Subject: Six-axis research arm for a control laboratory

Hello,

We fit out university laboratories. One customer studies and teaches arm control as it was practised in 1978, and wants a working electric arm of that generation. It should be jointed like a human arm, with six axes and a gripper, on an open column that stands on a bench. Students will test control laws and assemble small parts. They must see the mechanisms and reach sensors and wiring without taking off covers. We need two arms a year.

The arm must carry 1 kg at full stretch, at least 700 mm from shoulder to fingertips. We need ±80° at the waist, 15° to 100° from hanging at the shoulder, straight to 105° at the elbow, ±150° in forearm and hand roll, and ±80° in wrist pitch. Every arm axis should reach 40°/s. The gripper must press with 45 N, open 40 mm at the fingertips and keep its hold when the power goes.

The bench has six M10 threads on a 270 mm circle. The foot must stay within 350 mm across. Two people lift the arm into place, so 40 kg is the limit.

The customer's cabinet supplies ±24 V DC and drives seven motors, 247 W rated in all. Two channels give 8 A peak, one 4 A and four 1.5 A. It reads positions as 0 to 10 V, and speed voltages from the three largest axes. It cannot cool the output transistors of the two 8 A channels, 10 W each, so these go on the arm. Use is indoors, 15 to 30 °C, about four hours a day.

After a stop or power failure, waist, upper arm and forearm must hold with the load. With the drives off, one must still be able to free these axes by hand. Wrist and hand must come off for repair without opening the shoulder.

Our price aim is €30,000 an arm, without the cabinet.

Regards

**Design reasoning**

**What a stretched arm asks of each axis**

1. **Lengths.** I take 360 mm from shoulder to elbow, 276 mm to the wrist and 154 mm to the fingertips, 790 mm in all. The estimated masses are 4.2 kg for the upper arm, 1.8 kg for the forearm and 0.5 kg for the hand.

2. **Load cases.** Each axis in its worst pose:
   - Shoulder, with the arm straight and level: 9.81 × (4.2 × 0.19 + 1.8 × 0.50 + 0.5 × 0.68 + 1 × 0.79) ≈ 28 N m.
   - Elbow, with the upper arm hanging and the forearm level: 9.81 × (1.8 × 0.14 + 0.5 × 0.32 + 1 × 0.43) ≈ 8 N m.
   - Wrist pitch, and forearm roll with the hand turned sideways: under 2 N m.
   - Waist: no gravity torque, but a tilting moment from arm and load of 28 + 7.5 × 9.81 × 0.144 ≈ 39 N m.

**Where the motors sit**

3. **The motors of elbow, wrist and hand in the arm, not in the column.** Belts from the column would cross shoulder and elbow, and each joint's motion would disturb the next. The elbow drive weighs 0.96 kg and sits about 0.155 m from the shoulder. It costs 0.96 × 9.81 × 0.155 = 1.5 N m there, which is a small price.

4. **An open welded column.** Four steel angles, 31.75 × 4.76 mm, with rails and a rim make a frame 200 mm square. A closed tube would hide the drives, and a casting would need a pattern for two columns a year. The price aim decides for stock angle.

**Turning the column**

5. **A fixed post with two taper roller bearings.** Their centres lie 135 mm apart, so the tilting moment loads each with 39 / 0.135 ≈ 290 N. Side by side, they would carry several times that.

6. **The gearmotor rides with the column.** It hangs under an aluminium drum and walks an 18-tooth pinion round a fixed 70-tooth gear. With its 81:1 gearhead the total is 315:1. At 34 N m the tooth force is 34 / 0.04375 / cos 20° ≈ 830 N. Bearings in drum and lid take it, so the gearhead gives torque only. A closed wall would hide the gears, so two windows in the drum, 60 × 18.5 mm, show their mesh from front and rear. Clear panes keep the grease in and fingers out.

7. **The foot.** The bench circle sets a steel flange of Ø305 × 19 mm. The M10 heads are sunk, because the frame turns 6 mm above it.

**Shoulder and elbow**

8. **One strain wave reducer, at the shoulder.** A gearhead of the elbow's size gives 12 N m, so 45 N m would need a further stage of 3.75:1. The 160:1 set does it in one stage on the joint's axis. The price aim keeps this reducer to the one axis that needs it; the others use gearmotors.

9. **The elbow motor lies along the upper tube.** Across the joint, it would stand about 130 mm out of the side. A 2:1 bevel pair turns the drive through the corner. The tube is Ø76.2 mm with a 63.5 mm bore, which takes the gearmotor's 44 mm square flange (58.9 mm over its rounded corners).

**Forearm, wrist and grip**

10. **A cartridge for roll and wrist.** The roll motor turns a barrel in two 35 × 47 × 7 bearings, and the pitch motor lies inside that barrel. The unit slides out of the forearm after seven screws and one plug.

11. **A coiled harness, not slip rings.** Seven turns lie round the barrel. Over ±170° their radius changes from 19.6 × 7 / 7.47 = 18.4 mm to 19.6 × 7 / 6.53 = 21 mm.

12. **Hand bearings.** The elbow's 30 N m peak can press 30 / 0.422 = 71 N at the grip. The lines of contact of the two angular contact bearings span 16.7 mm, so the front one sees 71 × 126 / 16.7 ≈ 540 N against a static rating of 1100 N. With the elbow folded to 120°, the grip lies only 0.36 − 0.422 × cos 60° ≈ 0.15 m from the shoulder's axis, so the shoulder's 90 N m peak could press 90 / 0.15 = 600 N and overload it. The bearing bears 1100 × 16.7 / 126 = 146 N, or 22 N m at the shoulder in that pose. Pitching the wrist can bring the grip nearer still. So the cabinet's amplifier must cap the torque beyond what gravity needs, according to the angles of elbow and wrist and out of reach of the students' programs, yet leave the 28 N m that a straight, level arm needs.

13. **A screw closes the fingers.** 45 N at 59 mm is 2.7 N m on each finger. The rack between their 10 mm toothed sectors must pull 2 × 2.7 / 0.010 = 540 N. The M4 screw locks itself, so the grip stays without power. A thrust bearing rated at 780 N takes the pull.

**Need against drive**

| Axis | Gravity need, N m | Rated, N m | Speed |
|---|---|---|---|
| Waist | 0 | 34 | 50°/s |
| Shoulder | 28 | 45 | 45°/s |
| Elbow | 8 | 21 | 76°/s |
| Forearm roll | under 2 | 5 | 90°/s |
| Wrist pitch | under 2 | 5.6 | 83°/s |
| Hand roll | 0.5, load 50 mm off centre | 2.8 | 140°/s |

**Holding and letting go**

14. **Brakes on the motors' tails.** Ahead of the gears, small ones suffice: 0.3 × 315 = 94.5 N m at the waist, 0.5 × 160 = 80 N m at the shoulder and 0.15 × 200 = 30 N m at the elbow, before losses. Three sunk buttons on a post lift one brake each while held. In a power cut the cabinet gives them nothing, so a box of 16 alkaline AA cells, 16 × 1.5 = 24 V, stands on the column's floor and feeds them.

15. **Sensors.** Every axis and the gripper have a potentiometer, fed with 10 V. The elbow has one on its own shaft for the servo and a geared one as a check. The three large motors have tachometers. Mechanical stops lie just beyond each working range.

**Making two a year**

- Frame: sawn angle and bar with a laser-cut rim, welded, then drilled, so that welding cannot shift the holes.
- Flat plates: laser-cut; close holes are reamed. Heat sinks are bent once.
- Round housings, caps, cartridge sleeve and drum: turned from aluminium 6061-T6, with bearing seats open to one end. The drum's windows are then milled, and panes of 0.5 mm clear polyester sheet are bent round it and glued on. Base flange and column sleeve: turned from mild steel.
- Cheeks, wrist, hand and fingers: milled from aluminium; inside corners follow the cutter.
- Tubes: drawn stock, sawn and milled.
- Shafts and our own toothed steel pieces: turned from 42CrMo4, then ground, hobbed or milled. Waist post, roll nose, barrel hub and the hand's bearing spacers are C45.
- Rack: phosphor bronze, against the steel screw.
- Cable cleats and saddle: acetal.
- Bought: motors, strain wave set, bevel gears, bearings, potentiometers, seals, couplings, connectors and battery box.

**Cables**

The arm's cables climb the rear left post in cleats, cross the rim on a round Ø22 mm saddle and enter the upper tube's mouth. A free bow there takes up the shoulder's swing. The wrist's cable goes on behind the elbow shaft into the forearm. The output transistors sit on two black heat sinks in the column.

**Order of assembly and service**

1. Screw the post to the flange; lower the welded column over it.
2. Fit heat sinks, battery box, drum with its motor, gear, lid and sensor.
3. Fit board, cleats, shoulder plate and rear cheek.
4. Slide the elbow drive into the upper tube, hang the arm on the shoulder shaft, then close the front cheek and add the reducer.
5. Pin the forearm to the elbow shaft.
6. Slide in and plug the cartridge; add wrist with hand, then the gripper.
7. Lay the cables and zero each sensor on its stop.

For repair, gripper, wrist with hand, and cartridge each come off at their plugs, and the shoulder stays closed.

**Check against the brief**

- Two a year: met; no piece needs its own mould or die.
- Payload 1 kg: met by rated torque at every axis; to be tested in motion.
- Reach 700 mm: met, 790 mm.
- Ranges: met joint by joint: waist ±90°, shoulder 10° to 110°, elbow 0° to 120°, rolls ±170°, pitch ±90°.
- 40°/s: met by rating; the slowest axis gives 45°/s.
- Grip 45 N: not shown yet. The rated 2.7 N m gives 2.7 / 0.059 = 46 N, only 2% over, and hangs on the screw's friction. The force is to be measured; if it falls short, the spur pair ahead of the screw must gear down. Opening 40 mm: met, 50 mm at the tips and 40.6 mm at the rear edge of their V; the last 6 mm of lining behind it narrow to 36 mm. Hold without power: to be tested.
- Foot 350 mm and bench threads: met, Ø305 mm. The shoulder drive overhangs above it, to 200 mm behind the column's centre.
- Mass 40 kg: an estimated 36.4 kg, of which the battery is 0.43 kg, before roll brake and elbow guard. With them under a tenth is left, so the arm is to be weighed.
- 24 V, 247 W and channel currents: met (80 + 80 + 40 + 15 + 15 + 12 + 5 W; rated currents 80 / 24 = 3.3 A of 8 A, 40 / 24 = 1.7 A of 4 A and at most 15 / 24 = 0.6 A of 1.5 A).
- Position and speed signals: met. Transistors on the arm: met; their temperature is to be tested.
- Holding after a stop: met by brake torque at waist, shoulder and elbow; the forearm can still roll under an offset load, which is a miss. Its roll motor needs a spring-applied brake with a release button of its own; the motor's tail ends 3.3 mm from the elbow wheel, so room for them is to be worked out. Freeing by hand: the buttons lift the brakes, but the push needed through the gears is to be tested. A second hand must support the arm. The battery in the column feeds the buttons in a power cut too; only the push test can show whether that frees a trapped hand. Its cells are changed every year and tried every month: with the cabinet off, each button must lift its brake with a click.
- Open to view and reach: missed in part. Column, its wiring and the elbow gears lie open, and the waist gears show through the drum's windows, but the strain wave set, the wrist's bevel gears, the gripper's gears, the sensors of both rolls, the elbow's tachometer and the cables inside the arm are closed in. Will the buyer accept these closed? The open elbow gears can crush a finger, so a clear guard must cover their mesh and let the forearm fold; the roll motor's tail passes 3.3 mm from the wheel, so a shape that clears both has to be worked out.
- Wrist repair: met.
- Indoor duty: to be tested.
- €30,000: not costed. Stock angle, tool-free processes and a single strain wave set serve it.

**Trade-offs I accept**

- Wrist pitch and hand roll have no brakes, and forearm roll has none yet, so a loaded hand sinks slowly after a stop.
- The pitch drive's sliding square gives about 1.3° of play at the wrist, or 3.3 mm at the grip. It lies inside the servo's loop but will show in fine assembly. Students are to assemble small parts, so a play-free coupling that still pulls apart must replace the square; whether the roll nose can hold one is open. Gearhead and bevel gears add play of their own, which is to be measured at the grip.
- The hand's motor stands 42 mm out of its housing, under the forearm.
- The shoulder is 438 mm above the bench, so a straight arm lower than about 55° from hanging would strike it, or 59° with the hand rolled under the forearm. The controller must prevent that. Students change its control laws, so the watchdog in the buyer's cabinet, which so far checks only the sensors, must also cut the drives, whatever their program does, early enough for the brakes to stop the arm clear of the bench. The buyer must agree to that, and the stopping distance is to be tested.

The model below has no elbow guard, no roll brake with its button and no play-free coupling yet. I hold back its release until these three, the watchdog's bench limit and the cap on the shoulder's torque are in place, and the buyer has answered on the closed parts and on these two changes to the cabinet.

design.py (build123d, millimetres) builds the pieces and their assembly, and ends with product, the parts list, where each made piece names the folder of its shop programs. Its other words: bodies: what moves as one, the first standing still; joins: how the copies of a body hold; joints: a tree, each at 0 in the pose drawn; couples: gears, screws, belts and cables; cables: drawn only; order: each copy with the way it comes from, and how far; show: about six seconds of the product at work; stands: false if it is held, hung or bolted down; mounted: what a wall, door or bench holds; carries: the load of its use; yearly: how many are made in a year; spec: the ratings, loads, sizes and flows of such a product; drives: what moves each axis; tools: tool points with their payload; unit: two parts of one bought reducer or screw; tolerances: datums, sizes and fits that matter, by piece. Part 1 of 5:

FILE: design.py
"""Six-axis anthropomorphic electric arm of 1978 on an open, turning column."""

import math

from build123d import *


# ---------------------------------------------------------------- pose
SPREAD = 33.5  # upper arm, from hanging
FLEX = 93  # elbow, from straight
ROLL = SPREAD  # the forearm roll levels the hand

# ---------------------------------------------------------------- standard parts
PITCH = {2: 0.4, 2.5: 0.45, 3: 0.5, 4: 0.7, 5: 0.8, 6: 1}
CLEAR = {2: 2.4, 2.5: 2.9, 3: 3.4, 4: 4.5, 5: 5.5, 6: 6.6}
CAP_HEAD = {2: 3.8, 2.5: 4.5, 3: 5.5, 4: 7, 5: 8.5, 6: 10}
KEY_SIZE = {2: 1.5, 2.5: 2, 3: 2.5, 4: 3, 5: 4, 6: 5}
SINK = 2.24  # ISO 10642 head, in diameters
BALL = {"6004": (20, 42, 12), "6001": (12, 28, 8), "6901": (12, 24, 6), "6807": (35, 47, 7),
        "6704": (20, 27, 4), "686": (6, 13, 5), "6801": (12, 21, 5), "6803": (17, 26, 5), "71801": (12, 21, 5)}  # the deep-groove ones have C3 play, as both rings sit tight
FLANGED = (15, 1.1)  # the flange of the F686
THRUST = (4, 10, 4)  # thrust ball bearing of the grip screw
TAPER = {"32006": (30, 55, 17), "32004": (20, 42, 15)}
KEYS = {20: (6, 3.5, 2.8), 16: (3, 1.8, 1.4), 10: (3, 1.8, 1.4)}  # DIN 6885, by shaft: width, depth in the shaft, depth in the hub; the hollow 16 takes a small key
SLIP = 0.04  # pilots and spigots
EDGE_BREAK = 0.4  # on the pieces that are too large for the tumbler
TIGHT = 0.01  # ball bearings' seats
CONE_FIT, CUP_FIT = 0.02, 0.03  # taper bearings' seats, ground
GRIP_FIT, SNUG = 0.02, 0.01  # a pin's hole, in the piece that holds it and in the other
BUSH_FIT = 0.04  # an ISO 3547 bush is made this much over its H7 seat
HUB_PLAY = 0.03  # keyed and pinned hubs
TUBE_PLAY = 0.25  # plugs in a drawn tube
SENSOR_SHAFT, STUB_D, COUPLING_D, COUPLING_HUB, COUPLING_DISC, TONGUE = 6, 10, 19, 5, 6, 4  # Oldham couplings of the potentiometers
SHIM_T, SHAFT_FLAT = 0.3, 0.5  # DIN 988 shims, picked to set a shaft's end float; flats under set screws and in D bores
BEVEL_PLAY = 0.02  # lapped bevel gears: what each tooth is thinned, in modules
RING_NUT_D, RING_NUT_T, RING_THREAD, RING_PITCH = 15, 2.5, 12, 0.75  # slotted ring nuts M12x0.75
WAIST_RANGE, SHOULDER_RANGE, ELBOW_RANGE, ROLL_RANGE, PITCH_RANGE = 90, (10, 110), 120, 170, 90
OVERRUN = 3  # degrees from the end of the range of waist, shoulder, wrist pitch and straightened elbow to their stops

# ---------------------------------------------------------------- base
FLANGE_D, FLANGE_T, BENCH_PCD, BENCH_TURN = 305, 19, 270, 27
BENCH_HOLE, BENCH_HEAD = 11, 17  # counterbored for ISO 4762 M10
FOOT_D, FOOT_Z, FOOT_TOP, FOOT_PCD = 62, 12, 23, 48
SEAL_D, SEAL_W, SEAL_Z = 38, 7, 30
LOWER_BEARING_Z, UPPER_BEARING_Z = 37.5, 173
NUT_D, NUT_T, POST_TOP = 17, 5, 225  # KM3 locknut
WAIST_KEY_Z, WAIST_KEY_L = 200, 18
WAIST_M, WAIST_TEETH, PINION_TEETH, GEAR_Z, GEAR_W = 1.25, 70, 18, 199, 14
WAIST_CENTRES, WAIST_PLAY = WAIST_M * (WAIST_TEETH + PINION_TEETH) / 2, 0.06
PINION_Z, PINION_TOP, PINION_KEY_Z, PINION_KEY_L, PINION_SHOULDER = 188.2, 213.5, 200, 18, 19
WAIST_STOP_R, WAIST_STOP_AT, STOP_D, BUFFER_D, BUFFER_H, BUFFER_PIN = 60, 90, 10, 16, 9, 8  # a pin under the floor plate runs between two buffers
BUFFER_AT = WAIST_RANGE + OVERRUN + 2 * math.degrees(math.asin((STOP_D + BUFFER_D) / 4 / WAIST_STOP_R))

# ---------------------------------------------------------------- column
FRAME_W, FRAME_Z, FRAME_TOP = 200, 25, 475
LEG, RAIL, TOP_RAIL, WALL = 31.75, 25.4, 28.575, 4.76
RIM_T = RIM_W = 6.35
HALF = FRAME_W / 2
POST_L, RAIL_L = FRAME_TOP - FRAME_Z - RIM_T, FRAME_W - 2 * LEG
RAIL_HOLE_X, RAIL_HOLE_Z = 50, 13
FLOOR_W, FLOOR_T, FLOOR_SCREW = 186, 7.94, 83
FLOOR_Z = FRAME_Z + WALL
DECK = FLOOR_Z + FLOOR_T
SLEEVE_D, SLEEVE_TOP, SLEEVE_TOP_PCD = 57, 188, 49.5
SLEEVE_PILOT, SLEEVE_FLANGE_D, SLEEVE_FLANGE_TOP, SLEEVE_PCD = 62, 88, 47, 76
DRUM_D, DRUM_Z, DRUM_TOP, DRUM_SCREW_Z = 165, 186, 232.5, 224.5
DRUM_FLOOR, LID_D, LID_Z = 194, 157, 218.5
DRUM_WINDOWS, DRUM_WINDOW_W, DRUM_WINDOW_Z, PANE_T, PANE_LAP = (130, 230), 60, (197, 215.5), 0.5, 3  # they look at the waist gears' mesh from both sides
HUB_FLANGE_D, HUB_D, HUB_TOP, HUB_SCREW_Z = 54, 38, 250, 243
WAIST_POT_D, WAIST_POT_Z, WAIST_POT_TOP = 30, 238, 258
BIG_GEARHEAD = 42
BIG_PILOT, BIG_SHAFT, BIG_PCD = 28, 10, 35  # the face of the gearheads of waist and elbow
SINK_W, SINK_TOP, SINK_Y, SINK_T, SINK_R = 116, 130, 80, 2.28, 2.5
SINK_FOOT, SINK_SCREW_X, SINK_SCREW_Y = 21, 40, 65
TO3_X, TO3_Z, TO3_HOLES, TO3_PINS, TO3_PIN_Z, TO3_T = 29, 94, 30.2, 10.9, 1.8, 1.6  # JEDEC TO-3
MICA_T, TO3_BUSH_D, TO3_SOCKET_T, TO3_LUG = 0.2, 4, 4, (-9, 4)  # the cases are live
EARTH_Z = 52
BATTERY_AT, BATTERY_BOX, BATTERY_EAR, BATTERY_HOLE_X = (-12, 62), (108, 33, 64), (12, 2.5), 60  # it feeds the release buttons when the cabinet is dead
BOARD_L, BOARD_H, BOARD_T, BOARD_Z = 186, 58, 1.6, 269
CARRIER_T, BOARD_LIFT, STAY_X = 3.42, 5, 29
BOARD_GAP = CARRIER_T + BOARD_LIFT
BOARD_HOLE_X, BOARD_HOLE_Y = 86, 23
SOCKETS = {"wrist": (-62, 19), "elbow": (-41, 19), "shoulder": (-22, 17), "waist": (-3, 17), "elbow pot": (16, 21), "shoulder pot": (33, 21), "waist pot": (48, 21),
           "supply": (70, 19), "signals": (6, -18), "small motors": (44, -17), "large motors": (-12, 0), "release": (-83, -12), "battery": (-62, -12)}
CLEAT_W, CLEAT_H, CLEAT_T, CLEAT_X, CLEAT_Z, TOP_CLEAT_Z = 25.4, 18, 6.6, 82, (321, 163), 434
REAR_CLEAT_Z, LEAD_CLEAT_Z, CLEAT_LAYERS, CLEAT_WASHER = 255, 92, (3, 3, 1, 2, 2), 0.8
CLEAT_WAY_X, CLEAT_WAY_W, CLEAT_WAY_H = 7.5, 5.6, 4.3  # a way squeezes a cable of 5 by 14%; thinner leads wear a rubber sleeve there
SADDLE_D, SADDLE_Y, SADDLE_L, SADDLE_Z, SADDLE_FLAT = 22.225, 54, 72, 470.5, 2  # the round guide on which the arm's cables cross the rim
SADDLE_PLAY, SADDLE_SCREW_Y, SADDLE_SEAT, SADDLE_SEAT_D = 0.4, 30, 3, 6.5
RELEASE_Z, RELEASE_HEAD, RELEASE_L = (120, 145, 170), (15, 2), 18  # buttons that lift the brakes of waist, shoulder and elbow

# ---------------------------------------------------------------- shoulder (z along its axis, toward the rear)
PLATE_T, PLATE_Z, PLATE_SCREW_Y, PLATE_SCREW_Z = 7.94, 400, 76, (410, 458)
SHOULDER_OUT, SHOULDER_Z, ARM_Y = 36, 438, -40
CHEEK_T, CHEEK_H, CHEEK_R, CHEEK_GAP, CHEEK_SQUARE = 15, 66, 24, 80, 40
CHEEK_SEAT, CHEEK_SCREW, CHEEK_DOWEL = 10, 12, 27.5
REAR_CHEEK, FRONT_CHEEK = ARM_Y + CHEEK_GAP / 2 + CHEEK_T, ARM_Y - CHEEK_GAP / 2 - CHEEK_T  # outer faces
PROUD = BALL["6004"][2] - CHEEK_SEAT  # the bearings pilot the housings
SHAFT_D, SHAFT_END, SHOULDER_KEY_L = 20, -108, 40
WAVE_D = 70
WAVE_PILOT, WAVE_PCD, FLEX_PILOT, FLEX_PCD = 54, 62, 16, 24  # strain wave set, size 20: 12 x M3 and 8 x M5
SPLINE_Z, SPLINE_T, CUP_DEPTH, FLEX_BOSS, WAVE_SCREW_Z = 55, 7.5, 21.7, 5.4, 67  # its mounting faces lie 21.5 +0.6/0 apart
FLEX_Z, SPLINE_TOP = SPLINE_Z - CUP_DEPTH, SPLINE_Z + SPLINE_T
STOP_BAR_X, STOP_BAR_SEAT, STOP_SLEEVE_D, DOG_R, DOG_SPAN = 28, 10, 15, 33, (9, 15)  # a sleeved bar between the cheeks, and the knuckle's two dogs
DOG_LEAD = OVERRUN + math.degrees(math.asin(STOP_SLEEVE_D / 2 / STOP_BAR_X))
MOTOR_Z, MOTOR_PILOT, MOTOR_PCD, MOTOR_SHAFT, ADAPTER_WALL = 79, 25, 38, 8, 8.5
OUTPUT_SEAL, MOTOR_SEAL = (35, 47, 7), (8, 16, 5)  # DIN 3760 lip seals on both sides of the strain wave set
O_RING, O_RING_SEAT, WAVE_SCREW_AT = (55, 1), 0.75, 180  # an O-ring on each face of the circular spline, squeezed 25%
NECK_D, NECK_FLANGE_T, COLLAR_D, COLLAR_Z, COLLAR_END, COLLAR_SCREW_Z = 35, 5, 46, -119, -130, -125.5
SHOULDER_POT_D, SHOULDER_POT_Z, SHOULDER_POT_END = 36.5, -121, -190

# ---------------------------------------------------------------- upper arm (z from the elbow to the shoulder, x along the elbow)
UPPER_L, UPPER_OFFSET = 360, 31
UPPER_D, UPPER_WALL, UPPER_END, EAR_R = 76.2, 6.35, 344, 18
UPPER_BORE = UPPER_D - 2 * UPPER_WALL
FORK_W, FORK_TOP, WINDOW_W, WINDOW_TOP = 58.4, 88, 44, 114
KNUCKLE_W, KNUCKLE_R, KNUCKLE_Z, KNUCKLE_SCREW_Z = 50, 20, 304, (314, 334)
MOUTH_D, MOUTH_X = 24, -14
CAP_X, CAP_D, CAP_T, CAP_PCD, CAP_PILOT, SPOT_FACE_D = 35.5, 35, 10, 29.5, 18, 38
ELBOW_SHAFT_D, WASHER_T = 12, 2
ELBOW_M, ELBOW_PINION, ELBOW_WHEEL, ELBOW_FACE = 1.5, 16, 32, 8
WHEEL_PIN_X, PINION_PIN, COUPLING_Z, COUPLING_KEY_L, COUPLING_PLAY = 18.5, 30.5, 126, 18, 0.1
PINION_SHAFT_D, PINION_REAR_Z, MITRE_HUB = 12, 90, 18
PINION_PIN_AT = 270  # the pinion's pin goes in from the front, past the gear case's horn
CASE_W, CASE_Z = 38, 36
CASE_VALLEY, CASE_NECK, CASE_STEP, CASE_TOP, CASE_ROOM, CASE_SCREW_Z = 8, 13.5, 104, 152, 23, (52, 120)
CASE_BORE, CASE_PLAY, CASE_DOWEL_Z = 64.8, 0.03, 86  # the tube is bored to pilot the case, which stands on the bore's shoulder
CASE_SLOPE = ((-8.5, CASE_Z - 16), (-24, CASE_Z + 15))  # the face that the folded forearm comes up to
ELBOW_BUFFER, ELBOW_BUFFER_AT = (30, 11, 1.5), 0.76  # and how far up that face it lies
HORN_Y, HORN_Z, HORN_TIP, HORN_ROOM, HEEL_R = 2, 19, 6, 29, 25  # the elbow's backward stop: a horn under the gear case, and a heel on the forearm's lug
ELBOW_FLANGE_PCD, ELBOW_FLANGE_T, CABLE_WAY_X = 50, 5, -25
LEAN, MITRE_APEX, MITRE_TEETH, MITRE_SCREW = 45, 46, 20, 28.5
SENSOR_SEAT, SENSOR_PLATE_T, SENSOR_PLATE, SENSOR_SCREW = 33, 4.76, (-15.5, 14.5), (15.6, 11)
ELBOW_POT_D, ELBOW_POT_END, ELBOW_POT_PILOT, ELBOW_POT_PCD = 32, 97, 12, 20
AXIS_POT_D, AXIS_POT_FLANGE, AXIS_POT_L, ROTOR_D = 23, 2, 12, 14
PAD_W, PAD_L, PAD_Z, PAD_TOP, PAD_SCREW_X = 36, 19, 133, 46, 12.5
PAD_SPOT_D, PAD_SPOT_Y = 7, 28  # spot faces on the round gear case, where the pad's tapped holes start

# ---------------------------------------------------------------- forearm (z from the elbow to the wrist)
FORE_L, FORE_D, FORE_WALL, FORE_END, FORE_EAR_R = 276, 57.15, 3.175, 245, 13
FORE_BORE = FORE_D - 2 * FORE_WALL
LUG_X, LUG_PLAY, PLUG_Z, PLUG_TOP, PLUG_SCREW_Z = -14, 0.3, 42, 62, 53
WRIST_WAYS, WRIST_SOCKET_Z, PLUG_WAY_FLOOR = (18, 6.8), 68, 16.3  # the cartridge's connector, 2 x 7 ways at 2 mm, lies in an open way under the plug
HATCH_W, HATCH_Z = 26, (66, 104)  # the opening under the forearm, for the fingers that plug the cartridge in
CARTRIDGE_Z, CARTRIDGE_FLOAT, CARTRIDGE_SEAT_D, CARTRIDGE_SEAT_Z = 114, 0.4, 52.5, 220
MOUTH_SCREW_Z, CAP_SCREW_Z = 240, 119
ROLL_FACE, ROLL_WALL, ROLL_CAP_TOP, ROLL_PILOT, ROLL_PCD, ROLL_SHAFT = 110, 115, 123, 16, 24, 8
ROLL_POT_T, ROLL_POT_PCD, ROLL_PIN_Z = 6, 24, 127
ROLL_STOP_Z, ROLL_STOP_R = 224, (18.1, 21)  # the roll's stop lies between its bearings: how far the sleeve's pin and the barrel's reach
BARREL_D, BARREL_BORE, HUB_SEAT, BARREL_Z, HUB_END, RIM_D = 32, 27, 28, 123.5, 132, 38
HARNESS_D, WAY_W, CAP_WAY, NOSE_WAY, WAY_Z = 4, 4.5, 19.5, 13, 176  # open ways for the wrist's harness: width, floors, and where the barrel's begins
COIL_R, COIL_Z, COIL_PITCH, COIL_TURNS = 19.6, 140, 5.5, 7  # over the roll's range the harness's coil breathes from R18.4 to R21, in a room of R18 to R21.7
ROLL_BEARING_Z = (207, 228)
PITCH_FACE, PITCH_PILOT, PITCH_PCD, PITCH_PIN_Z, DRIVE_D = 219, 12, 19, 233.5, 6
NOSE_D, NOSE_Z, NOSE_FACE, NOSE_PCD = 21, 230, 237, 28

# ---------------------------------------------------------------- wrist (from the pitch axis: z forward, y along that axis)
HEAD_W, HEAD_R, HEAD_TOP, HEAD_BOTTOM, HEAD_NECK = 30, 9, 14, -19, 21
SPIGOT_D, SPIGOT_L, SPIGOT_SCREW, SPIGOT_KEY_Z, SPIGOT_KEY_L, SPIGOT_KEY_AT = 16, 20, -26.5, -29, 10, 270
SPIGOT_FIT = SPIGOT_D - SLIP  # the pressed bush swells it
WRIST_M, WRIST_PINION, WRIST_WHEEL, WRIST_FACE, PINION_ROOM = 1.25, 13, 19, 5.5, 19.2
PINION_BACK, PINION_HUB, SQUARE, SQUARE_D, SQUARE_L = 13.1, 10, 5, 6.5, 9  # the pinion's hub is its journal, and slides on a square
SQUARE_PLAY = 0.07
SQUARE_FIT = SQUARE - SQUARE_PLAY
BUSH_D, BUSH_L, PITCH_SHAFT_D, PITCH_WHEEL_PIN = 12, 10, 8, -12.3
BUSH_SEAT = BUSH_D + SNUG  # H7, as ISO 3547 asks
PITCH_FOOT_T, PITCH_FOOT_PCD, PITCH_FOOT_SINK, FOOT_SEAT_D = 3, 13.4, 2.6, 5  # the pitch shaft's foot, screwed and dowelled to the hand
PITCH_LUG_R, PITCH_LUG_W, PITCH_LUG_AT, PITCH_LUG_GAP, PITCH_LUG_ROOT = 17, 5, 225, 0.4, 3.5  # the pitch's stop: a lug on that foot
PITCH_DOG_R, PITCH_DOG_L = 14.2, 5  # and two dogs under the block
GREASE_TOP, GREASE_SIDE = -10.8, ((-12.3, 2), (-2, -7))
KNOB_D, KNOB_END = 13, 29
COVER_D, COVER_T, COVER_SCREW, COVER_SPIGOT, COVER_ROOM = 21, 1.5, (4.5, 11.4), 2, 16
KNOB_BUSH, KNOB_PILOT, KNOB_PILOT_L, KNOB_PEG, KNOB_PEG_Y, KNOB_SHAFT = 6, 7, 1.2, 1.5, -5.3, 3  # the potentiometer is centred by its pilot and clocked by its peg
PITCH_WAYS, PITCH_SOCKET_Y = (7, 4), -1  # its connector, on the block's far side

# ---------------------------------------------------------------- hand (z from the pitch axis to the fingertips)
HAND_DROP, HAND_D, HAND_BACK, HAND_FRONT, LINK_W = 39, 30, -26, 33.5, 22
HAND_FLAT, HAND_SOCKET_Z, GRIP_SOCKET_Z = 14, -8, 56  # the connectors lie under hand and gripper
HAND_MOTOR_D, HAND_FACE, HAND_WALL, HAND_PCD, HAND_SHAFT, HAND_BEARING_Z = 22, 12, 14.5, 12, 6, 21
HAND_SPACER, HAND_NOSE_D, HAND_LEAD_SLOT = 4, 23, (6.5, 4, 6.5)  # the slot for the potentiometer's lead: length, width and floor
HAND_SPACER_Z = HAND_BEARING_Z + BALL["71801"][2]
HAND_NOSE = HAND_SPACER_Z + HAND_SPACER + BALL["71801"][2]
SMALL_MOTOR_D, HAND_GEARHEAD_L, HAND_TAIL = 16, 42, -68  # a drive of this torque is longer than the hand's cylinder: its dark motor stands out under the forearm
HAND_POT_D, HAND_POT_T, HAND_STOP_R, HAND_STOP_GAP = 19, 3.5, 12.75, 0.3
TOOL_Z, TOOL_FACE, TOOL_PILOT, TOOL_SCREWS, TOOL_PLAY = 35.5, 40, 9, (19, 10), 0.2
GRIP_W, GRIP_H, GRIP_PLATE_T, GRIP_SCREW_X = 42, 26, 3.04, 18
BLOCK_END, MOUNT_Z, MOUNT_END, PALM_Z, PALM_END, PALM_W = 59, 61, 75.5, 98.5, 105, 21
GRIP_SCREW_Z, PALM_SCREW, MOUNT_DOWEL, GREASE_Z = (49.5, 68), (8.4, 101.75), (11, 53), 64.5
PIVOT_X, PIVOT_Z, PIVOT_D, KNEE_Z, TIP_Z, TIP_T, TIP_Y, OPENING = 13, 87, 4, 135, 154, 6, (-26, -17), 21
SHUT, LINING_T, NOTCH_Z, NOTCH_L, NOTCH_ANGLE, HUB_INSIDE = 0.1, 1, 146, 10, 25, 4.5  # each fingertip has a V across it, lined with rubber
# The gearmotor lies between the fingers and looks back. A spur pair turns a self-locking M4 screw under it, which draws a double rack between the fingers' sectors.
# 0.25 N m on the screw pulls 540 N, which is 2.7 N m on each finger; the palm stops the rack at 23 degrees.
BLOCK_FLOOR, MOUNT_BACK, MOUNT_NECK, GRIP_FACE, GRIP_MOTOR_L, GRIP_MOTOR_Y = 43.5, 49, 28, 54, 50, 4.8
CHANNEL_W = MOUNT_NECK + 0.2
GRIP_PILOT, GRIP_PCD, GRIP_SHAFT, GRIP_POT_D, GRIP_POT_T, GRIP_POT_EAR = 8, 13, 3, 13, 4, 9.5
SPUR_M, SPUR_TEETH, SCREW_TEETH, SPUR_Z, SPUR_END, SPUR_PLAY = 0.5, 24, 22, 44, 48, 0.03
SCREW_D, SCREW_THREAD_Z, SCREW_END, SCREW_Y = 4, 55, 68, GRIP_MOTOR_Y - SPUR_M * (SPUR_TEETH + SCREW_TEETH) / 2
SECTOR_M, SECTOR_TEETH, SECTOR_W, SECTOR_FLAT, SECTOR_PLAY = 1, 20, 9.4, 3.5, 0.03
RACK_W, RACK_H, RACK_Z, RACK_END, RACK_NUT, RACK_GAPS, RACK_PLAY = 7.94, 9.525, 56, 94.5, 14, 6, 0.1
SECTOR_R, RACK_PITCH = SECTOR_M * SECTOR_TEETH / 2, math.pi * SECTOR_M
RACK_Y, RACK_RATIO = (RACK_H + RACK_PLAY - GRIP_H) / 2, math.radians(SECTOR_R)  # mm a degree

# ---------------------------------------------------------------- frames of the links
SHOULDER_X = -HALF - PLATE_T - SHOULDER_OUT
BASE = Location()
SHOULDER = Pos(SHOULDER_X, 0, SHOULDER_Z) * Rot(-90, 0, 0)
UPPER = Pos(SHOULDER_X, ARM_Y, SHOULDER_Z) * Rot(0, SPREAD, 0) * Pos(-UPPER_OFFSET, 0, -UPPER_L)
SWUNG = SHOULDER * Rot(0, 0, SPREAD)
SENSOR = Pos(0, 0, MITRE_APEX) * Rot(LEAN, 0, 0)  # in the upper arm
FORE = UPPER * Rot(180 - FLEX, 0, 0)
BARREL = FORE * Rot(0, 0, ROLL)
WRIST = BARREL * Pos(0, 0, FORE_L)
HAND = WRIST * Pos(0, -HAND_DROP, 0)
ALONG_X, ALONG_Y, FLIP = Rot(0, 90, 0), Rot(-90, 0, 0), Rot(180, 0, 0)
WAIST_MOTOR = Pos(-WAIST_CENTRES, 0, 0)
WAIST_PINION = WAIST_MOTOR * Rot(0, 0, 180 / PINION_TEETH)
PINION_TURN = 180 / ELBOW_PINION + (FLEX - 90) * ELBOW_WHEEL / ELBOW_PINION
PINION_SHAFT = UPPER * Rot(0, 0, PINION_TURN)
GRIP_MOTOR, GRIP_SCREW = Pos(0, GRIP_MOTOR_Y) * FLIP, Pos(0, SCREW_Y)  # in the hand
BOARD = Pos(0, HALF - WALL - BOARD_GAP, BOARD_Z) * Rot(90, 0, 0)
SINKS = [Rot(0, 0, 0), Rot(0, 0, 90)]
BATTERY = Pos(*BATTERY_AT, DECK)
SIDES = [Rot(0, 0, 90 * k) for k in range(4)]
CORNERS = [side * Pos(-HALF, -HALF, FRAME_Z) for side in SIDES]  # front left, front right, rear right, rear left
CLEATS = [*[Pos(side * CLEAT_X, HALF - WALL, z) * Rot(0, 0, 180) for side, z in zip((-1, 1), CLEAT_Z)],
          Pos(CLEAT_X, HALF, REAR_CLEAT_Z) * Rot(0, 90, 0), Pos(CLEAT_X, HALF - WALL, LEAD_CLEAT_Z) * Rot(0, 0, 180), Pos(-CLEAT_X, HALF - WALL, TOP_CLEAT_Z) * Rot(0, 0, 180)]
SADDLE = Pos(-HALF + (RIM_W - PLATE_T) / 2, SADDLE_Y, SADDLE_Z)
TRANSISTORS = [Pos(side * TO3_X, -SINK_Y - MICA_T, TO3_Z) * Rot(90, 0, 0) for side in (-1, 1)]
X, Y, Z = Vector(1, 0, 0), Vector(0, 1, 0), Vector(0, 0, 1)


# ================================================================ features
def facing(point, out):
    """A hole's mouth or a screw's seat: its z points out of the metal."""
    return Plane(origin=point, z_dir=out).location


def ring(count, pcd, z, out=Z, start=0):
    return [facing(Vector(pcd / 2, 0, z).rotate(Axis.Z, start + 360 * k / count), out) for k in range(count)]


def radial(angles, d, z):
    return [facing(Vector(d / 2, 0, z).rotate(Axis.Z, a), X.rotate(Axis.Z, a)) for a in angles]


def square(width, height, z, out=Z):
    return [facing((i * width / 2, j * height / 2, z), out) for i in (-1, 1) for j in (-1, 1)]


def moved(frame, places):
    return [frame * place for place in places]


def deeper(places, depth):
    return [place * Pos(0, 0, -depth) for place in places]


def drill(places, d, depth):
    with Locations(*places):
        Cylinder(d / 2, depth, align=(Align.CENTER, Align.CENTER, Align.MAX), mode=Mode.SUBTRACT)


def tap(places, m, depth):
    """A blind thread, with its core hole two pitches deeper."""
    drill(places, m, depth)
    drill(places, m - PITCH[m], depth + 2 * PITCH[m])


def bevel(places, small, large):
    with Locations(*places):
        Cone(small / 2, large / 2, (large - small) / 2, align=(Align.CENTER, Align.CENTER, Align.MAX), mode=Mode.SUBTRACT)


def countersink(places, m, depth, sunk=0):
    """In a round wall the head's seat lies sunk below the crown."""
    drill(places, CLEAR[m], depth)
    bevel(deeper(places, -sunk), m, SINK * m + 2 * sunk)


def blind(places, d, depth):
    """A pin's hole, which ends in the drill's point."""
    drill(places, d, depth)
    with Locations(*deeper(places, depth)):
        Cone(0, d / 2, 0.3 * d, align=(Align.CENTER, Align.CENTER, Align.MAX), mode=Mode.SUBTRACT)


def bore(places, d, depth, lead=0.3):
    """A seat with its lead-in."""
    drill(places, d, depth)
    bevel(places, d - 2 * lead, d + 2 * lead)


def outline(points, plane=Plane.XY):
    """A face through (u, v) or (u, v, corner radius)."""
    face = Face(Wire.make_polygon([(p[0], p[1], 0) for p in points]))
    for u, v, r in (p for p in points if len(p) == 3):
        face = face.fillet_2d(r, [min(face.vertices(), key=lambda c: math.hypot(c.X - u, c.Y - v))])
    return plane * (face if face.normal_at().Z > 0 else -face)


def half_section(start, outside, inside=(), lead=0.5):
    """Half the section of a turned piece. Steps are (diameter, z where it ends); edges that face an end get a lead-in."""
    def side(steps, sign):
        sizes, ends, points = [sign * d for d, _ in steps], [start] + [z for _, z in steps], []
        for k, (d, z1) in enumerate(steps):
            z0, r = ends[k], d / 2
            for z, way, others in ((z0, 1, sizes[:k]), (z1, -1, sizes[:k:-1])):
                rise = abs(sizes[k] - others[-1]) / 2 if others else wall[way < 0]
                c = min(lead, 0.35 * rise, 0.35 * (z1 - z0)) if d and all(o < sizes[k] for o in others) else 0
                points += [(r - sign * c, z), (r, z + way * c)][::way] if c >= 0.15 else [(r, z)]
        return points

    inside = inside or [(0, outside[-1][1])]
    wall = [(outside[k][0] - inside[k][0]) / 2 for k in (0, -1)]
    return outline(side(outside, 1) + side(inside, -1)[::-1], Plane.XZ)


def involute(teeth, module, backlash, steps=4):
    """One flank as (radius, angle from the tooth's middle), from the root to the tip."""
    pitch, pressure = teeth * module / 2, math.radians(20)
    base, root, tip = pitch * math.cos(pressure), pitch - 1.25 * module, pitch + module
    half = (math.pi * module / 2 - backlash) / (2 * pitch) + math.tan(pressure) - pressure
    low = max(base, root)
    radii = [low + (tip - low) * (k / steps) ** 1.3 for k in range(steps + 1)]
    flank = [(r, half - math.tan(math.acos(base / r)) + math.acos(base / r)) for r in radii]
    return [(root, flank[0][1])] * (root < base) + flank


def toothed(teeth, flank, z=0):
    """The corners of a whole wheel, with a tooth on +x."""
    tooth = [(r, -a) for r, a in flank] + flank[::-1]
    return [Vector(r, 0, z).rotate(Axis.Z, math.degrees(a) + 360 * k / teeth) for k in range(teeth) for r, a in tooth]


def spur_outline(teeth, module, backlash, z):
    flank = involute(teeth, module, backlash)
    corners, n, edges = toothed(teeth, flank, z), len(flank), []
    for k in range(0, len(corners), n):
        run, after = corners[k:k + n], corners[(k + n) % len(corners)]
        if n == 6:  # a radial foot under the base circle
            foot, run = (run[:2], run[1:]) if k // n % 2 == 0 else (run[-2:], run[:-1])
            edges.append(Edge.make_line(*foot))
        last = corners[k + n - 1]
        middle = Vector(last.X + after.X, last.Y + after.Y).normalized() * math.hypot(last.X, last.Y) + Z * z
        edges += [Edge.make_spline(run), Edge.make_three_point_arc(last, middle, after)]
    return Face(Wire(edges))


def keyway(z0, z1, shaft=SHAFT_D, angle=0):
    width, _, depth = KEYS[shaft]
    with Locations(Pos(0, 0, z0) * Rot(0, 0, angle)):
        Box(shaft / 2 + depth, width, z1 - z0, align=(Align.MIN, Align.CENTER, Align.MIN), mode=Mode.SUBTRACT)


def keyseat_outline(z, length, shaft=SHAFT_D, angle=0):
    width, depth, _ = KEYS[shaft]
    with BuildSketch(mode=Mode.PRIVATE) as seat:
        with Locations((0, z)):
            SlotOverall(length, width, rotation=90)
    return Rot(0, 0, angle) * (Plane.YZ.offset(shaft / 2 - depth) * seat.sketch_local)


def keyseat(z, length, shaft=SHAFT_D, angle=0, mode=Mode.SUBTRACT):
    extrude(keyseat_outline(z, length, shaft, angle), KEYS[shaft][0], dir=X.rotate(Axis.Z, angle), mode=mode)


def shaft_flat(d, z0, z1, angle=0):
    with Locations(Rot(0, 0, angle) * Pos(d / 2 - SHAFT_FLAT, 0, (z0 + z1) / 2)):
        Box(d, 2 * d, z1 - z0, align=(Align.MIN, Align.CENTER, Align.CENTER), mode=Mode.SUBTRACT)


def d_bore(d, z0, z1):
    """A bore for a shaft with a flat."""
    with BuildSketch(mode=Mode.PRIVATE) as hole:
        Circle(d / 2)
        with Locations((d / 2 - SHAFT_FLAT, 0)):
            Rectangle(d, d, align=(Align.MIN, Align.CENTER), mode=Mode.SUBTRACT)
    extrude(Pos(0, 0, z0) * hole.sketch_local, z1 - z0, dir=Z, mode=Mode.SUBTRACT)


def fillet_at(sketch, corners, radius):
    fillet([v for v in sketch.vertices() if any(math.dist((v.X, v.Y), corner) < 0.01 for corner in corners)], radius)


# ================================================================ screw and pin patterns
BENCH_HOLES = ring(6, BENCH_PCD, FLANGE_T, start=BENCH_TURN)
POST_SCREWS = ring(6, FOOT_PCD, 0, -Z)
WAIST_STOP = ring(1, 2 * WAIST_STOP_R, DECK, start=WAIST_STOP_AT)
BUFFER_PINS = [place for side in (-1, 1) for place in ring(1, 2 * WAIST_STOP_R, FLANGE_T, start=WAIST_STOP_AT + side * BUFFER_AT)]
RAIL_SCREWS = [facing((side * RAIL_HOLE_X, -FLOOR_SCREW, DECK), Z) for side in (-1, 1)]
FLOOR_SCREWS = [side * place for side in SIDES for place in RAIL_SCREWS]
SLEEVE_SCREWS = ring(6, SLEEVE_PCD, SLEEVE_FLANGE_TOP, start=30)
DRUM_SCREWS = ring(6, SLEEVE_TOP_PCD, DRUM_FLOOR, start=30)
WAIST_MOTOR_SCREWS = moved(WAIST_MOTOR, ring(4, BIG_PCD, DRUM_FLOOR)[1:])  # the fourth would lie under the waist gear
LID_SCREWS = radial((30, 165, 270), DRUM_D - 0.3, DRUM_SCREW_Z)  # unevenly spaced, so that the lid goes on one way only
HUB_SCREWS = radial((20, 200), HUB_D, HUB_SCREW_Z)
SINK_SCREWS = [facing((side * SINK_SCREW_X, -SINK_SCREW_Y, DECK + SINK_T), Z) for side in (-1, 1)]
TO3_SCREWS = [place * Pos(0, side * TO3_HOLES / 2, TO3_T) for place in TRANSISTORS for side in (-1, 1)]
TO3_LEADS = [place * Pos(side * TO3_PINS / 2, TO3_PIN_Z, -MICA_T) for place in TRANSISTORS for side in (-1, 1)]
EARTH_SCREW = [facing((0, -SINK_Y, EARTH_Z), -Y)]
BATTERY_FEET = [facing((side * BATTERY_HOLE_X, 0, BATTERY_EAR[1]), Z) for side in (-1, 1)]  # in the battery box's frame
BOARD_SCREWS = square(2 * BOARD_HOLE_X, 2 * BOARD_HOLE_Y, BOARD_T)
BOARD_STAYS = [facing((side * STAY_X, 0, BOARD_T), Z) for side in (-1, 1)]
CLEAT_FEET = [cleat * ALONG_Y for cleat in CLEATS]
CLEAT_TOPS = [foot * Pos(0, 0, layers * CLEAT_T) for foot, layers in zip(CLEAT_FEET, CLEAT_LAYERS)]
PLATE_SCREWS = [facing((-HALF + WALL, side * PLATE_SCREW_Y, z), X) for side in (-1, 1) for z in PLATE_SCREW_Z]
SADDLE_SCREWS = [facing((-HALF - PLATE_T / 2, SADDLE_Y + side * SADDLE_SCREW_Y, FRAME_TOP + SADDLE_SEAT), Z) for side in (-1, 1)]
RELEASES = [facing((-CLEAT_X, HALF, z), Y) for z in RELEASE_Z]

FRONT_MIDDLE, REAR_MIDDLE = FRONT_CHEEK + CHEEK_T / 2, REAR_CHEEK - CHEEK_T / 2
FRONT_FEET, REAR_FEET = ([facing((SHOULDER_OUT, side * CHEEK_SCREW, z), X) for side in (-1, 1)] for z in (FRONT_MIDDLE, REAR_MIDDLE))
FRONT_DOWELS = [facing((SHOULDER_OUT, CHEEK_DOWEL, FRONT_MIDDLE), X)]
REAR_DOWELS = [facing((SHOULDER_OUT, side * CHEEK_DOWEL, REAR_MIDDLE), X) for side in (-1, 1)]
NECK_SCREWS = square(CHEEK_SQUARE, CHEEK_SQUARE, FRONT_CHEEK - NECK_FLANGE_T, -Z)
HOUSING_SCREWS = square(CHEEK_SQUARE, CHEEK_SQUARE, REAR_CHEEK - CHEEK_T, -Z)
FLEX_SCREWS = ring(8, FLEX_PCD, FLEX_Z + FLEX_BOSS)
SPLINE_SCREWS = ring(12, WAVE_PCD, MOTOR_Z, start=15)
SHOULDER_MOTOR_SCREWS = ring(4, MOTOR_PCD, MOTOR_Z - ADAPTER_WALL, -Z, 45)
WAVE_PLUG = radial((WAVE_SCREW_AT,), WAVE_D, WAVE_SCREW_Z)
COLLAR_SCREWS = radial((20, 140, 260), COLLAR_D, COLLAR_SCREW_Z)

KNUCKLE_SCREWS = [place for z in KNUCKLE_SCREW_Z for place in radial((0, 90, 270), UPPER_D - 0.9, z)]
CASE_SCREWS = [place for z in CASE_SCREW_Z for place in radial((90,), UPPER_D - 0.9, z)]
CASE_DOWEL = radial((90,), UPPER_D, CASE_DOWEL_Z)
PAD_SCREWS = [facing((side * PAD_SCREW_X, -PAD_TOP, PAD_Z), -Y) for side in (-1, 1)]
ELBOW_MOTOR_SCREWS = ring(4, ELBOW_FLANGE_PCD, CASE_TOP + ELBOW_FLANGE_T, start=45)
CAPS = [Rot(0, side * 90, 0) for side in (1, -1)]
CAP_SCREWS = ring(4, CAP_PCD, CAP_X + CAP_T, start=45)
SENSOR_SCREWS = [facing((side * SENSOR_SCREW[0], SENSOR_SCREW[1], SENSOR_SEAT + SENSOR_PLATE_T), Z) for side in (-1, 1)]
ELBOW_POT_SCREWS = ring(2, ELBOW_POT_PCD, SENSOR_SEAT, -Z, 90)
ELBOW_PINS = [facing((side * WHEEL_PIN_X, -FORE_EAR_R, 0), -Y) for side in (-1, 1)]
AXIS_POT_Z = CAP_X + CAP_T
AXIS_POT_SCREWS = deeper(CAP_SCREWS, -AXIS_POT_FLANGE)

PLUG_SCREWS = radial((0, 180, 225, 315), FORE_D, PLUG_SCREW_Z)
MOUTH_SCREWS = radial((0, 90, 180, 270), FORE_D, MOUTH_SCREW_Z)
ROLL_CAP_SCREWS = radial((0, 180, 315), FORE_D, CAP_SCREW_Z)
ROLL_MOTOR_SCREWS = ring(4, ROLL_PCD, ROLL_WALL, start=45)
ROLL_POT_SCREWS = ring(2, ROLL_POT_PCD, ROLL_WALL + ROLL_POT_T)
ROLL_PIN = radial((270,), BARREL_D, ROLL_PIN_Z)  # flush with the barrel
ROLL_STOP, BARREL_STOP = radial((0,), 2 * ROLL_STOP_R[0] + 16, ROLL_STOP_Z), radial((180,), 2 * ROLL_STOP_R[1], ROLL_STOP_Z)  # they meet at 171 degrees each way
PITCH_MOTOR_SCREWS = ring(3, PITCH_PCD, NOSE_Z, start=90)
NOSE_SCREWS, NOSE_DOWEL = ring(4, NOSE_PCD, NOSE_FACE, start=45), ring(1, NOSE_PCD, NOSE_Z)
SPIGOT_SCREWS = radial((0, 90, 180), NOSE_D, SPIGOT_SCREW)
COVER_SCREWS = [facing((side * COVER_SCREW[0], COVER_SCREW[1], HEAD_W / 2 + COVER_T), Z) for side in (-1, 1)]
WRIST_GREASE = [facing((0, HEAD_TOP, GREASE_TOP), Y), *[facing((HEAD_W / 2, y, z), X) for y, z in GREASE_SIDE]]

PITCH_FOOT, PITCH_JOURNAL = HEAD_BOTTOM - PITCH_FOOT_T, HEAD_BOTTOM + BALL["6704"][2]
FOOT_SCREWS, FOOT_DOWELS = ring(4, PITCH_FOOT_PCD, PITCH_JOURNAL - PITCH_FOOT_SINK, start=45), ring(2, PITCH_FOOT_PCD, PITCH_FOOT)
PITCH_AXIS = Pos(0, HAND_DROP) * ALONG_Y  # in the hand
HAND_MOTOR_SCREWS = ring(3, HAND_PCD, HAND_WALL, start=90)
SPACER_SCREWS = radial((140, 220), HAND_D, HAND_SPACER_Z + HAND_SPACER / 2)
HAND_POT_Z = HAND_WALL + HAND_POT_T / 2
HAND_STOP, TOOL_STOP = ring(1, 2 * HAND_STOP_R, HAND_FRONT, start=180), ring(1, 2 * HAND_STOP_R, TOOL_Z, -Z)  # they meet at 171 degrees each way
BLOCK_SCREWS = square(*TOOL_SCREWS, BLOCK_FLOOR)
GRIP_MOTOR_SCREWS = ring(2, GRIP_PCD, -MOUNT_BACK)  # in the motor's frame
MOUNT_GREASE = [facing((GRIP_W / 2 - 1, SCREW_Y, GREASE_Z), X)]
GRIP_TOP = GRIP_H / 2 + GRIP_PLATE_T
BLOCK_TOPS, MOUNT_TOPS, PALM_TOPS, MOUNT_DOWELS = ([facing((i * x, j * GRIP_TOP, z), Y * j) for j in (1, -1) for i in (-1, 1)]
                                                   for x, z in ((GRIP_SCREW_X, GRIP_SCREW_Z[0]), (GRIP_SCREW_X, GRIP_SCREW_Z[1]), PALM_SCREW, MOUNT_DOWEL))
EAR_T, EAR_Z = 1.5, -12  # the mounting ears of the small sockets and of the grip's potentiometer
HAND_SOCKET, GRIP_SOCKET = Pos(0, -HAND_FLAT, HAND_SOCKET_Z) * FLIP, Pos(0, -GRIP_TOP, GRIP_SOCKET_Z) * FLIP
WRIST_SOCKET, PITCH_SOCKET = Pos(0, -PLUG_WAY_FLOOR, WRIST_SOCKET_Z) * Rot(0, 0, 180), Plane((-HEAD_W / 2, PITCH_SOCKET_Y, 0), Z, -Y).location
SOCKET_EAR, POT_EAR = facing((0, EAR_T, EAR_Z), Y), facing((GRIP_POT_EAR, 0, EAR_T), Z)
GRIP_POT = Pos(-PIVOT_X, -GRIP_TOP, PIVOT_Z) * Rot(90, 0, 0)
SOLE_SCREWS = [GRIP_SOCKET * SOCKET_EAR, GRIP_POT * POT_EAR]


# ================================================================ base and column
def make_base_flange():
    with BuildPart() as p:
        revolve(half_section(0, [(FLANGE_D, FLANGE_T)], [(24, FOOT_Z), (FOOT_D, FLANGE_T)], lead=1), Axis.Z)
        drill(BENCH_HOLES, BENCH_HOLE, FLANGE_T)
        bore(BENCH_HOLES, BENCH_HEAD, 11, EDGE_BREAK)
        countersink(POST_SCREWS, 6, FOOT_Z)
        blind(BUFFER_PINS, BUFFER_PIN - GRIP_FIT, 11.5)
    return p.part


def make_waist_post():
    nut = GEAR_Z + GEAR_W
    with BuildPart() as p:
        revolve(half_section(FOOT_Z, [(FOOT_D - SLIP, FOOT_TOP), (SEAL_D, LOWER_BEARING_Z), (TAPER["32006"][0] + CONE_FIT, LOWER_BEARING_Z + 18), (27, UPPER_BEARING_Z - 4),
                                      (SHAFT_D - SNUG, nut - 1.5), (NUT_D - 1.6, nut + 0.5), (NUT_D, POST_TOP - COUPLING_HUB), (STUB_D, POST_TOP)], lead=0.7), Axis.Z)
        drill(deeper(POST_SCREWS, FOOT_Z), 6, FOOT_TOP - FOOT_Z)
        keyseat(WAIST_KEY_Z, WAIST_KEY_L)
        shaft_flat(STUB_D, POST_TOP - COUPLING_HUB, POST_TOP)
    return p.part


def make_waist_gear():
    tip, top = WAIST_M * (WAIST_TEETH + 2), GEAR_Z + GEAR_W
    with BuildPart() as p:
        revolve(half_section(SLEEVE_TOP, [(32, GEAR_Z), (tip + 4, top)], [(SHAFT_D + HUB_PLAY, top)]), Axis.Z)
        extrude(spur_outline(WAIST_TEETH, WAIST_M, WAIST_PLAY, SLEEVE_TOP), top - SLEEVE_TOP, dir=Z, mode=Mode.INTERSECT)
        keyway(SLEEVE_TOP, top)
    return p.part


def make_waist_pinion():
    """It runs in a bearing at each end, in the drum's floor and in its lid, so the gearhead gives torque only."""
    journal, _, width = BALL["6803"]
    tip, end = WAIST_M * (PINION_TEETH + 2), LID_Z + width - SHIM_T
    with BuildPart() as p:
        revolve(half_section(PINION_Z, [(journal + TIGHT, PINION_Z + width), (PINION_SHOULDER, GEAR_Z - 0.5), (tip + 4, PINION_TOP), (PINION_SHOULDER, end - width), (journal + TIGHT, end)],
                             [(BIG_SHAFT + 0.02, end)]), Axis.Z)
        extrude(spur_outline(PINION_TEETH, WAIST_M, WAIST_PLAY, PINION_Z), end - PINION_Z, dir=Z, mode=Mode.INTERSECT)
        keyway(PINION_Z, end, BIG_SHAFT)
    return p.part


def corner_post(corner, *holes):
    """An angle post; each group of holes is (places in the column, diameter)."""
    with BuildPart() as p:
        extrude(outline([(0, 0), (LEG, 0), (LEG, WALL), (WALL, WALL), (WALL, LEG), (0, LEG)]), POST_L)
        for places, d in holes:
            drill(moved(CORNERS[corner].inverse(), places), d, WALL)
    return p.part


BOARD_FEET = moved(BOARD, deeper(BOARD_SCREWS, BOARD_T + BOARD_GAP))


def make_shoulder_post():
    inside = -PLATE_T - WALL
    return corner_post(0, (PLATE_SCREWS[:2] + moved(SHOULDER, deeper(FRONT_FEET, inside)), CLEAR[6]), (moved(SHOULDER, deeper(FRONT_DOWELS, inside)), CLEAR[5]))


def make_plain_post():
    return corner_post(1)


def make_outlet_post():
    return corner_post(2, (BOARD_FEET[2:], 3), (CLEAT_FEET[1:3], 4), (CLEAT_FEET[3:4], CLEAR[4]))


def make_harness_post():
    return corner_post(3, (BOARD_FEET[:2], 3), (CLEAT_FEET[::4], 4), (PLATE_SCREWS[2:], CLEAR[6]), (RELEASES, RING_THREAD + 0.2))


def make_bottom_rail():
    with BuildPart() as p:
        extrude(outline([(0, 0), (RAIL, 0), (RAIL, WALL), (WALL, WALL), (WALL, RAIL), (0, RAIL)], Plane.YZ), RAIL_L / 2, both=True)
        drill([facing((side * RAIL_HOLE_X, 0, RAIL_HOLE_Z), -Y) for side in (-1, 1)], 4, WALL)  # M4, for a cover
        drill(moved(Pos(0, HALF, -FRAME_Z), deeper(RAIL_SCREWS, FLOOR_T)), 4, WALL)
    return p.part


def make_top_rail():
    with BuildPart() as p:
        Box(RAIL_L, WALL, TOP_RAIL)
    return p.part


def make_top_rim():
    with BuildPart() as p:
        with BuildSketch():
            RectangleRounded(FRAME_W, FRAME_W, 1)
            RectangleRounded(FRAME_W - 2 * RIM_W, FRAME_W - 2 * RIM_W, 2, mode=Mode.SUBTRACT)
        extrude(amount=RIM_T)
    return p.part


def make_floor_plate():
    with BuildPart() as p:
        with BuildSketch(Plane.XY.offset(FLOOR_Z)):
            RectangleRounded(FLOOR_W, FLOOR_W, 8)
        extrude(amount=FLOOR_T)
        bore([facing((0, 0, DECK), Z)], SLEEVE_PILOT + SNUG, FLOOR_T, 0.5)
        countersink(FLOOR_SCREWS, 4, FLOOR_T)
        drill(deeper(SLEEVE_SCREWS, SLEEVE_FLANGE_TOP - DECK), 6, FLOOR_T)
        drill([sink * place for sink in SINKS for place in deeper(SINK_SCREWS, SINK_T)], 4, FLOOR_T)
        drill(moved(BATTERY, deeper(BATTERY_FEET, BATTERY_EAR[1])), 4, FLOOR_T)
        drill(WAIST_STOP, STOP_D - GRIP_FIT, FLOOR_T)
    return p.part

def make_column_sleeve():
    (_, low_d, low_w), (_, top_d, _) = TAPER["32006"], TAPER["32004"]
    seat = LOWER_BEARING_Z + low_w
    with BuildPart() as p:
        revolve(half_section(SEAL_Z, [(SLEEVE_PILOT - SLIP, DECK), (SLEEVE_FLANGE_D, SLEEVE_FLANGE_TOP), (64, seat + 6), (SLEEVE_D, SLEEVE_TOP)],
                             [(low_d - CUP_FIT, seat), (47, seat + 3), (34, UPPER_BEARING_Z - 3), (37, UPPER_BEARING_Z), (top_d - CUP_FIT, SLEEVE_TOP)]), Axis.Z)  # bores
        drill(SLEEVE_SCREWS, CLEAR[6], SLEEVE_FLANGE_TOP - DECK)
        tap(deeper(DRUM_SCREWS, DRUM_FLOOR - SLEEVE_TOP), 4, 8)
    return p.part


def make_drum():
    _, seat, width = BALL["6803"]
    under = [WAIST_MOTOR * facing((0, 0, DRUM_Z), -Z)]
    with BuildPart() as p:
        revolve(half_section(DRUM_Z, [(DRUM_D, DRUM_TOP)], [(SLEEVE_D + SLIP, SLEEVE_TOP), (36, DRUM_FLOOR), (LID_D - 3, LID_Z), (LID_D, DRUM_TOP)]), Axis.Z)
        bore(under, BIG_PILOT + SLIP, PINION_Z - DRUM_Z)
        bore(deeper(under, PINION_Z - DRUM_Z), seat - TIGHT, width)
        drill(under, 23, DRUM_FLOOR - DRUM_Z)
        drill(DRUM_SCREWS + WAIST_MOTOR_SCREWS, CLEAR[4], DRUM_FLOOR - DRUM_Z)
        countersink(LID_SCREWS, 4, 5, sunk=0.5)
        window = outline([(side * DRUM_WINDOW_W / 2, z, 4) for side, z in zip((-1, 1, 1, -1), sorted(2 * DRUM_WINDOW_Z))], Plane.YZ.offset(DRUM_D / 3))
        for angle in DRUM_WINDOWS:
            extrude(Rot(0, 0, angle) * window, DRUM_D / 3, dir=X.rotate(Axis.Z, angle), mode=Mode.SUBTRACT)
    return p.part


def make_drum_lid():
    _, seat, width = BALL["6803"]
    under = [WAIST_MOTOR * facing((0, 0, LID_Z), -Z)]
    with BuildPart() as p:
        revolve(half_section(LID_Z, [(LID_D - SLIP, DRUM_TOP), (HUB_FLANGE_D, DRUM_TOP + 2.5), (HUB_D, HUB_TOP)], [(22, WAIST_POT_Z), (WAIST_POT_D + SLIP, HUB_TOP)]), Axis.Z)
        bore(under, seat - TIGHT, width)
        drill(under, 23, width + 1)
        tap(deeper(LID_SCREWS, 3.8), 4, 8)
        drill(HUB_SCREWS, 4, 6)
    return p.part


def make_heat_sink():
    y, inner = -SINK_Y, -SINK_Y + SINK_T
    with BuildPart() as p:
        extrude(outline([(y, SINK_TOP), (y, DECK, SINK_R + SINK_T), (y + SINK_FOOT, DECK), (y + SINK_FOOT, DECK + SINK_T),
                         (inner, DECK + SINK_T, SINK_R), (inner, SINK_TOP)], Plane.YZ), SINK_W / 2, both=True)
        drill(deeper(TO3_SCREWS, TO3_T + MICA_T), TO3_BUSH_D + 0.2, SINK_T)
        drill(TO3_LEADS, CLEAR[3], SINK_T)
        drill(SINK_SCREWS + EARTH_SCREW, CLEAR[4], SINK_T)
    return p.part


def make_terminal_board():
    with BuildPart() as p:
        Box(BOARD_L, BOARD_H, BOARD_T, align=(Align.CENTER, Align.CENTER, Align.MIN))
        drill(BOARD_SCREWS + BOARD_STAYS, 3.2, BOARD_T)
    return p.part


def make_board_carrier():
    with BuildPart() as p:
        with BuildSketch(Plane.XY.offset(-BOARD_GAP)):
            RectangleRounded(BOARD_L, BOARD_H, 2)
        extrude(amount=CARRIER_T)
        drill(deeper(BOARD_SCREWS, BOARD_T + BOARD_LIFT), CLEAR[3], CARRIER_T)
        drill(deeper(BOARD_STAYS, BOARD_T + BOARD_LIFT), 3, CARRIER_T)
        drill([facing((CLEAT_X, REAR_CLEAT_Z - BOARD_Z, -BOARD_LIFT), Z)], CLEAR[5], CARRIER_T)  # clears the tip of the rear cleat's screw
    return p.part


def make_cable_cleat():
    with BuildPart() as p:
        Box(CLEAT_W, CLEAT_T, CLEAT_H, align=(Align.CENTER, Align.MIN, Align.CENTER))
        with GridLocations(2 * CLEAT_WAY_X, 0, 2, 1):
            Box(CLEAT_WAY_W, 2 * CLEAT_WAY_H, CLEAT_H, mode=Mode.SUBTRACT)
        drill([facing((0, CLEAT_T, 0), Y)], CLEAR[4], CLEAT_T)
    return p.part


def saddle_slot():
    with BuildSketch(mode=Mode.PRIVATE) as slot:
        Rectangle(RIM_W + PLATE_T + SADDLE_PLAY, 2 * SADDLE_L)
    return Pos(0, 0, FRAME_TOP - SADDLE_Z) * slot.sketch_local


def make_cable_saddle():
    """It sits astride rim and shoulder plate, so that the arm's cables meet no edge there."""
    seats = moved(SADDLE.inverse(), SADDLE_SCREWS)
    with BuildPart() as p:
        with BuildSketch(Plane.XZ):
            Circle(SADDLE_D / 2)
            with Locations((0, -SADDLE_FLAT)):
                Rectangle(SADDLE_D, SADDLE_D, align=(Align.CENTER, Align.MAX), mode=Mode.SUBTRACT)
        extrude(amount=SADDLE_L / 2, both=True)
        extrude(saddle_slot(), SADDLE_D, dir=-Z, mode=Mode.SUBTRACT)
        drill(deeper(seats, -SADDLE_D), SADDLE_SEAT_D, SADDLE_D)
        drill(seats, CLEAR[3], SADDLE_SEAT)
    return p.part
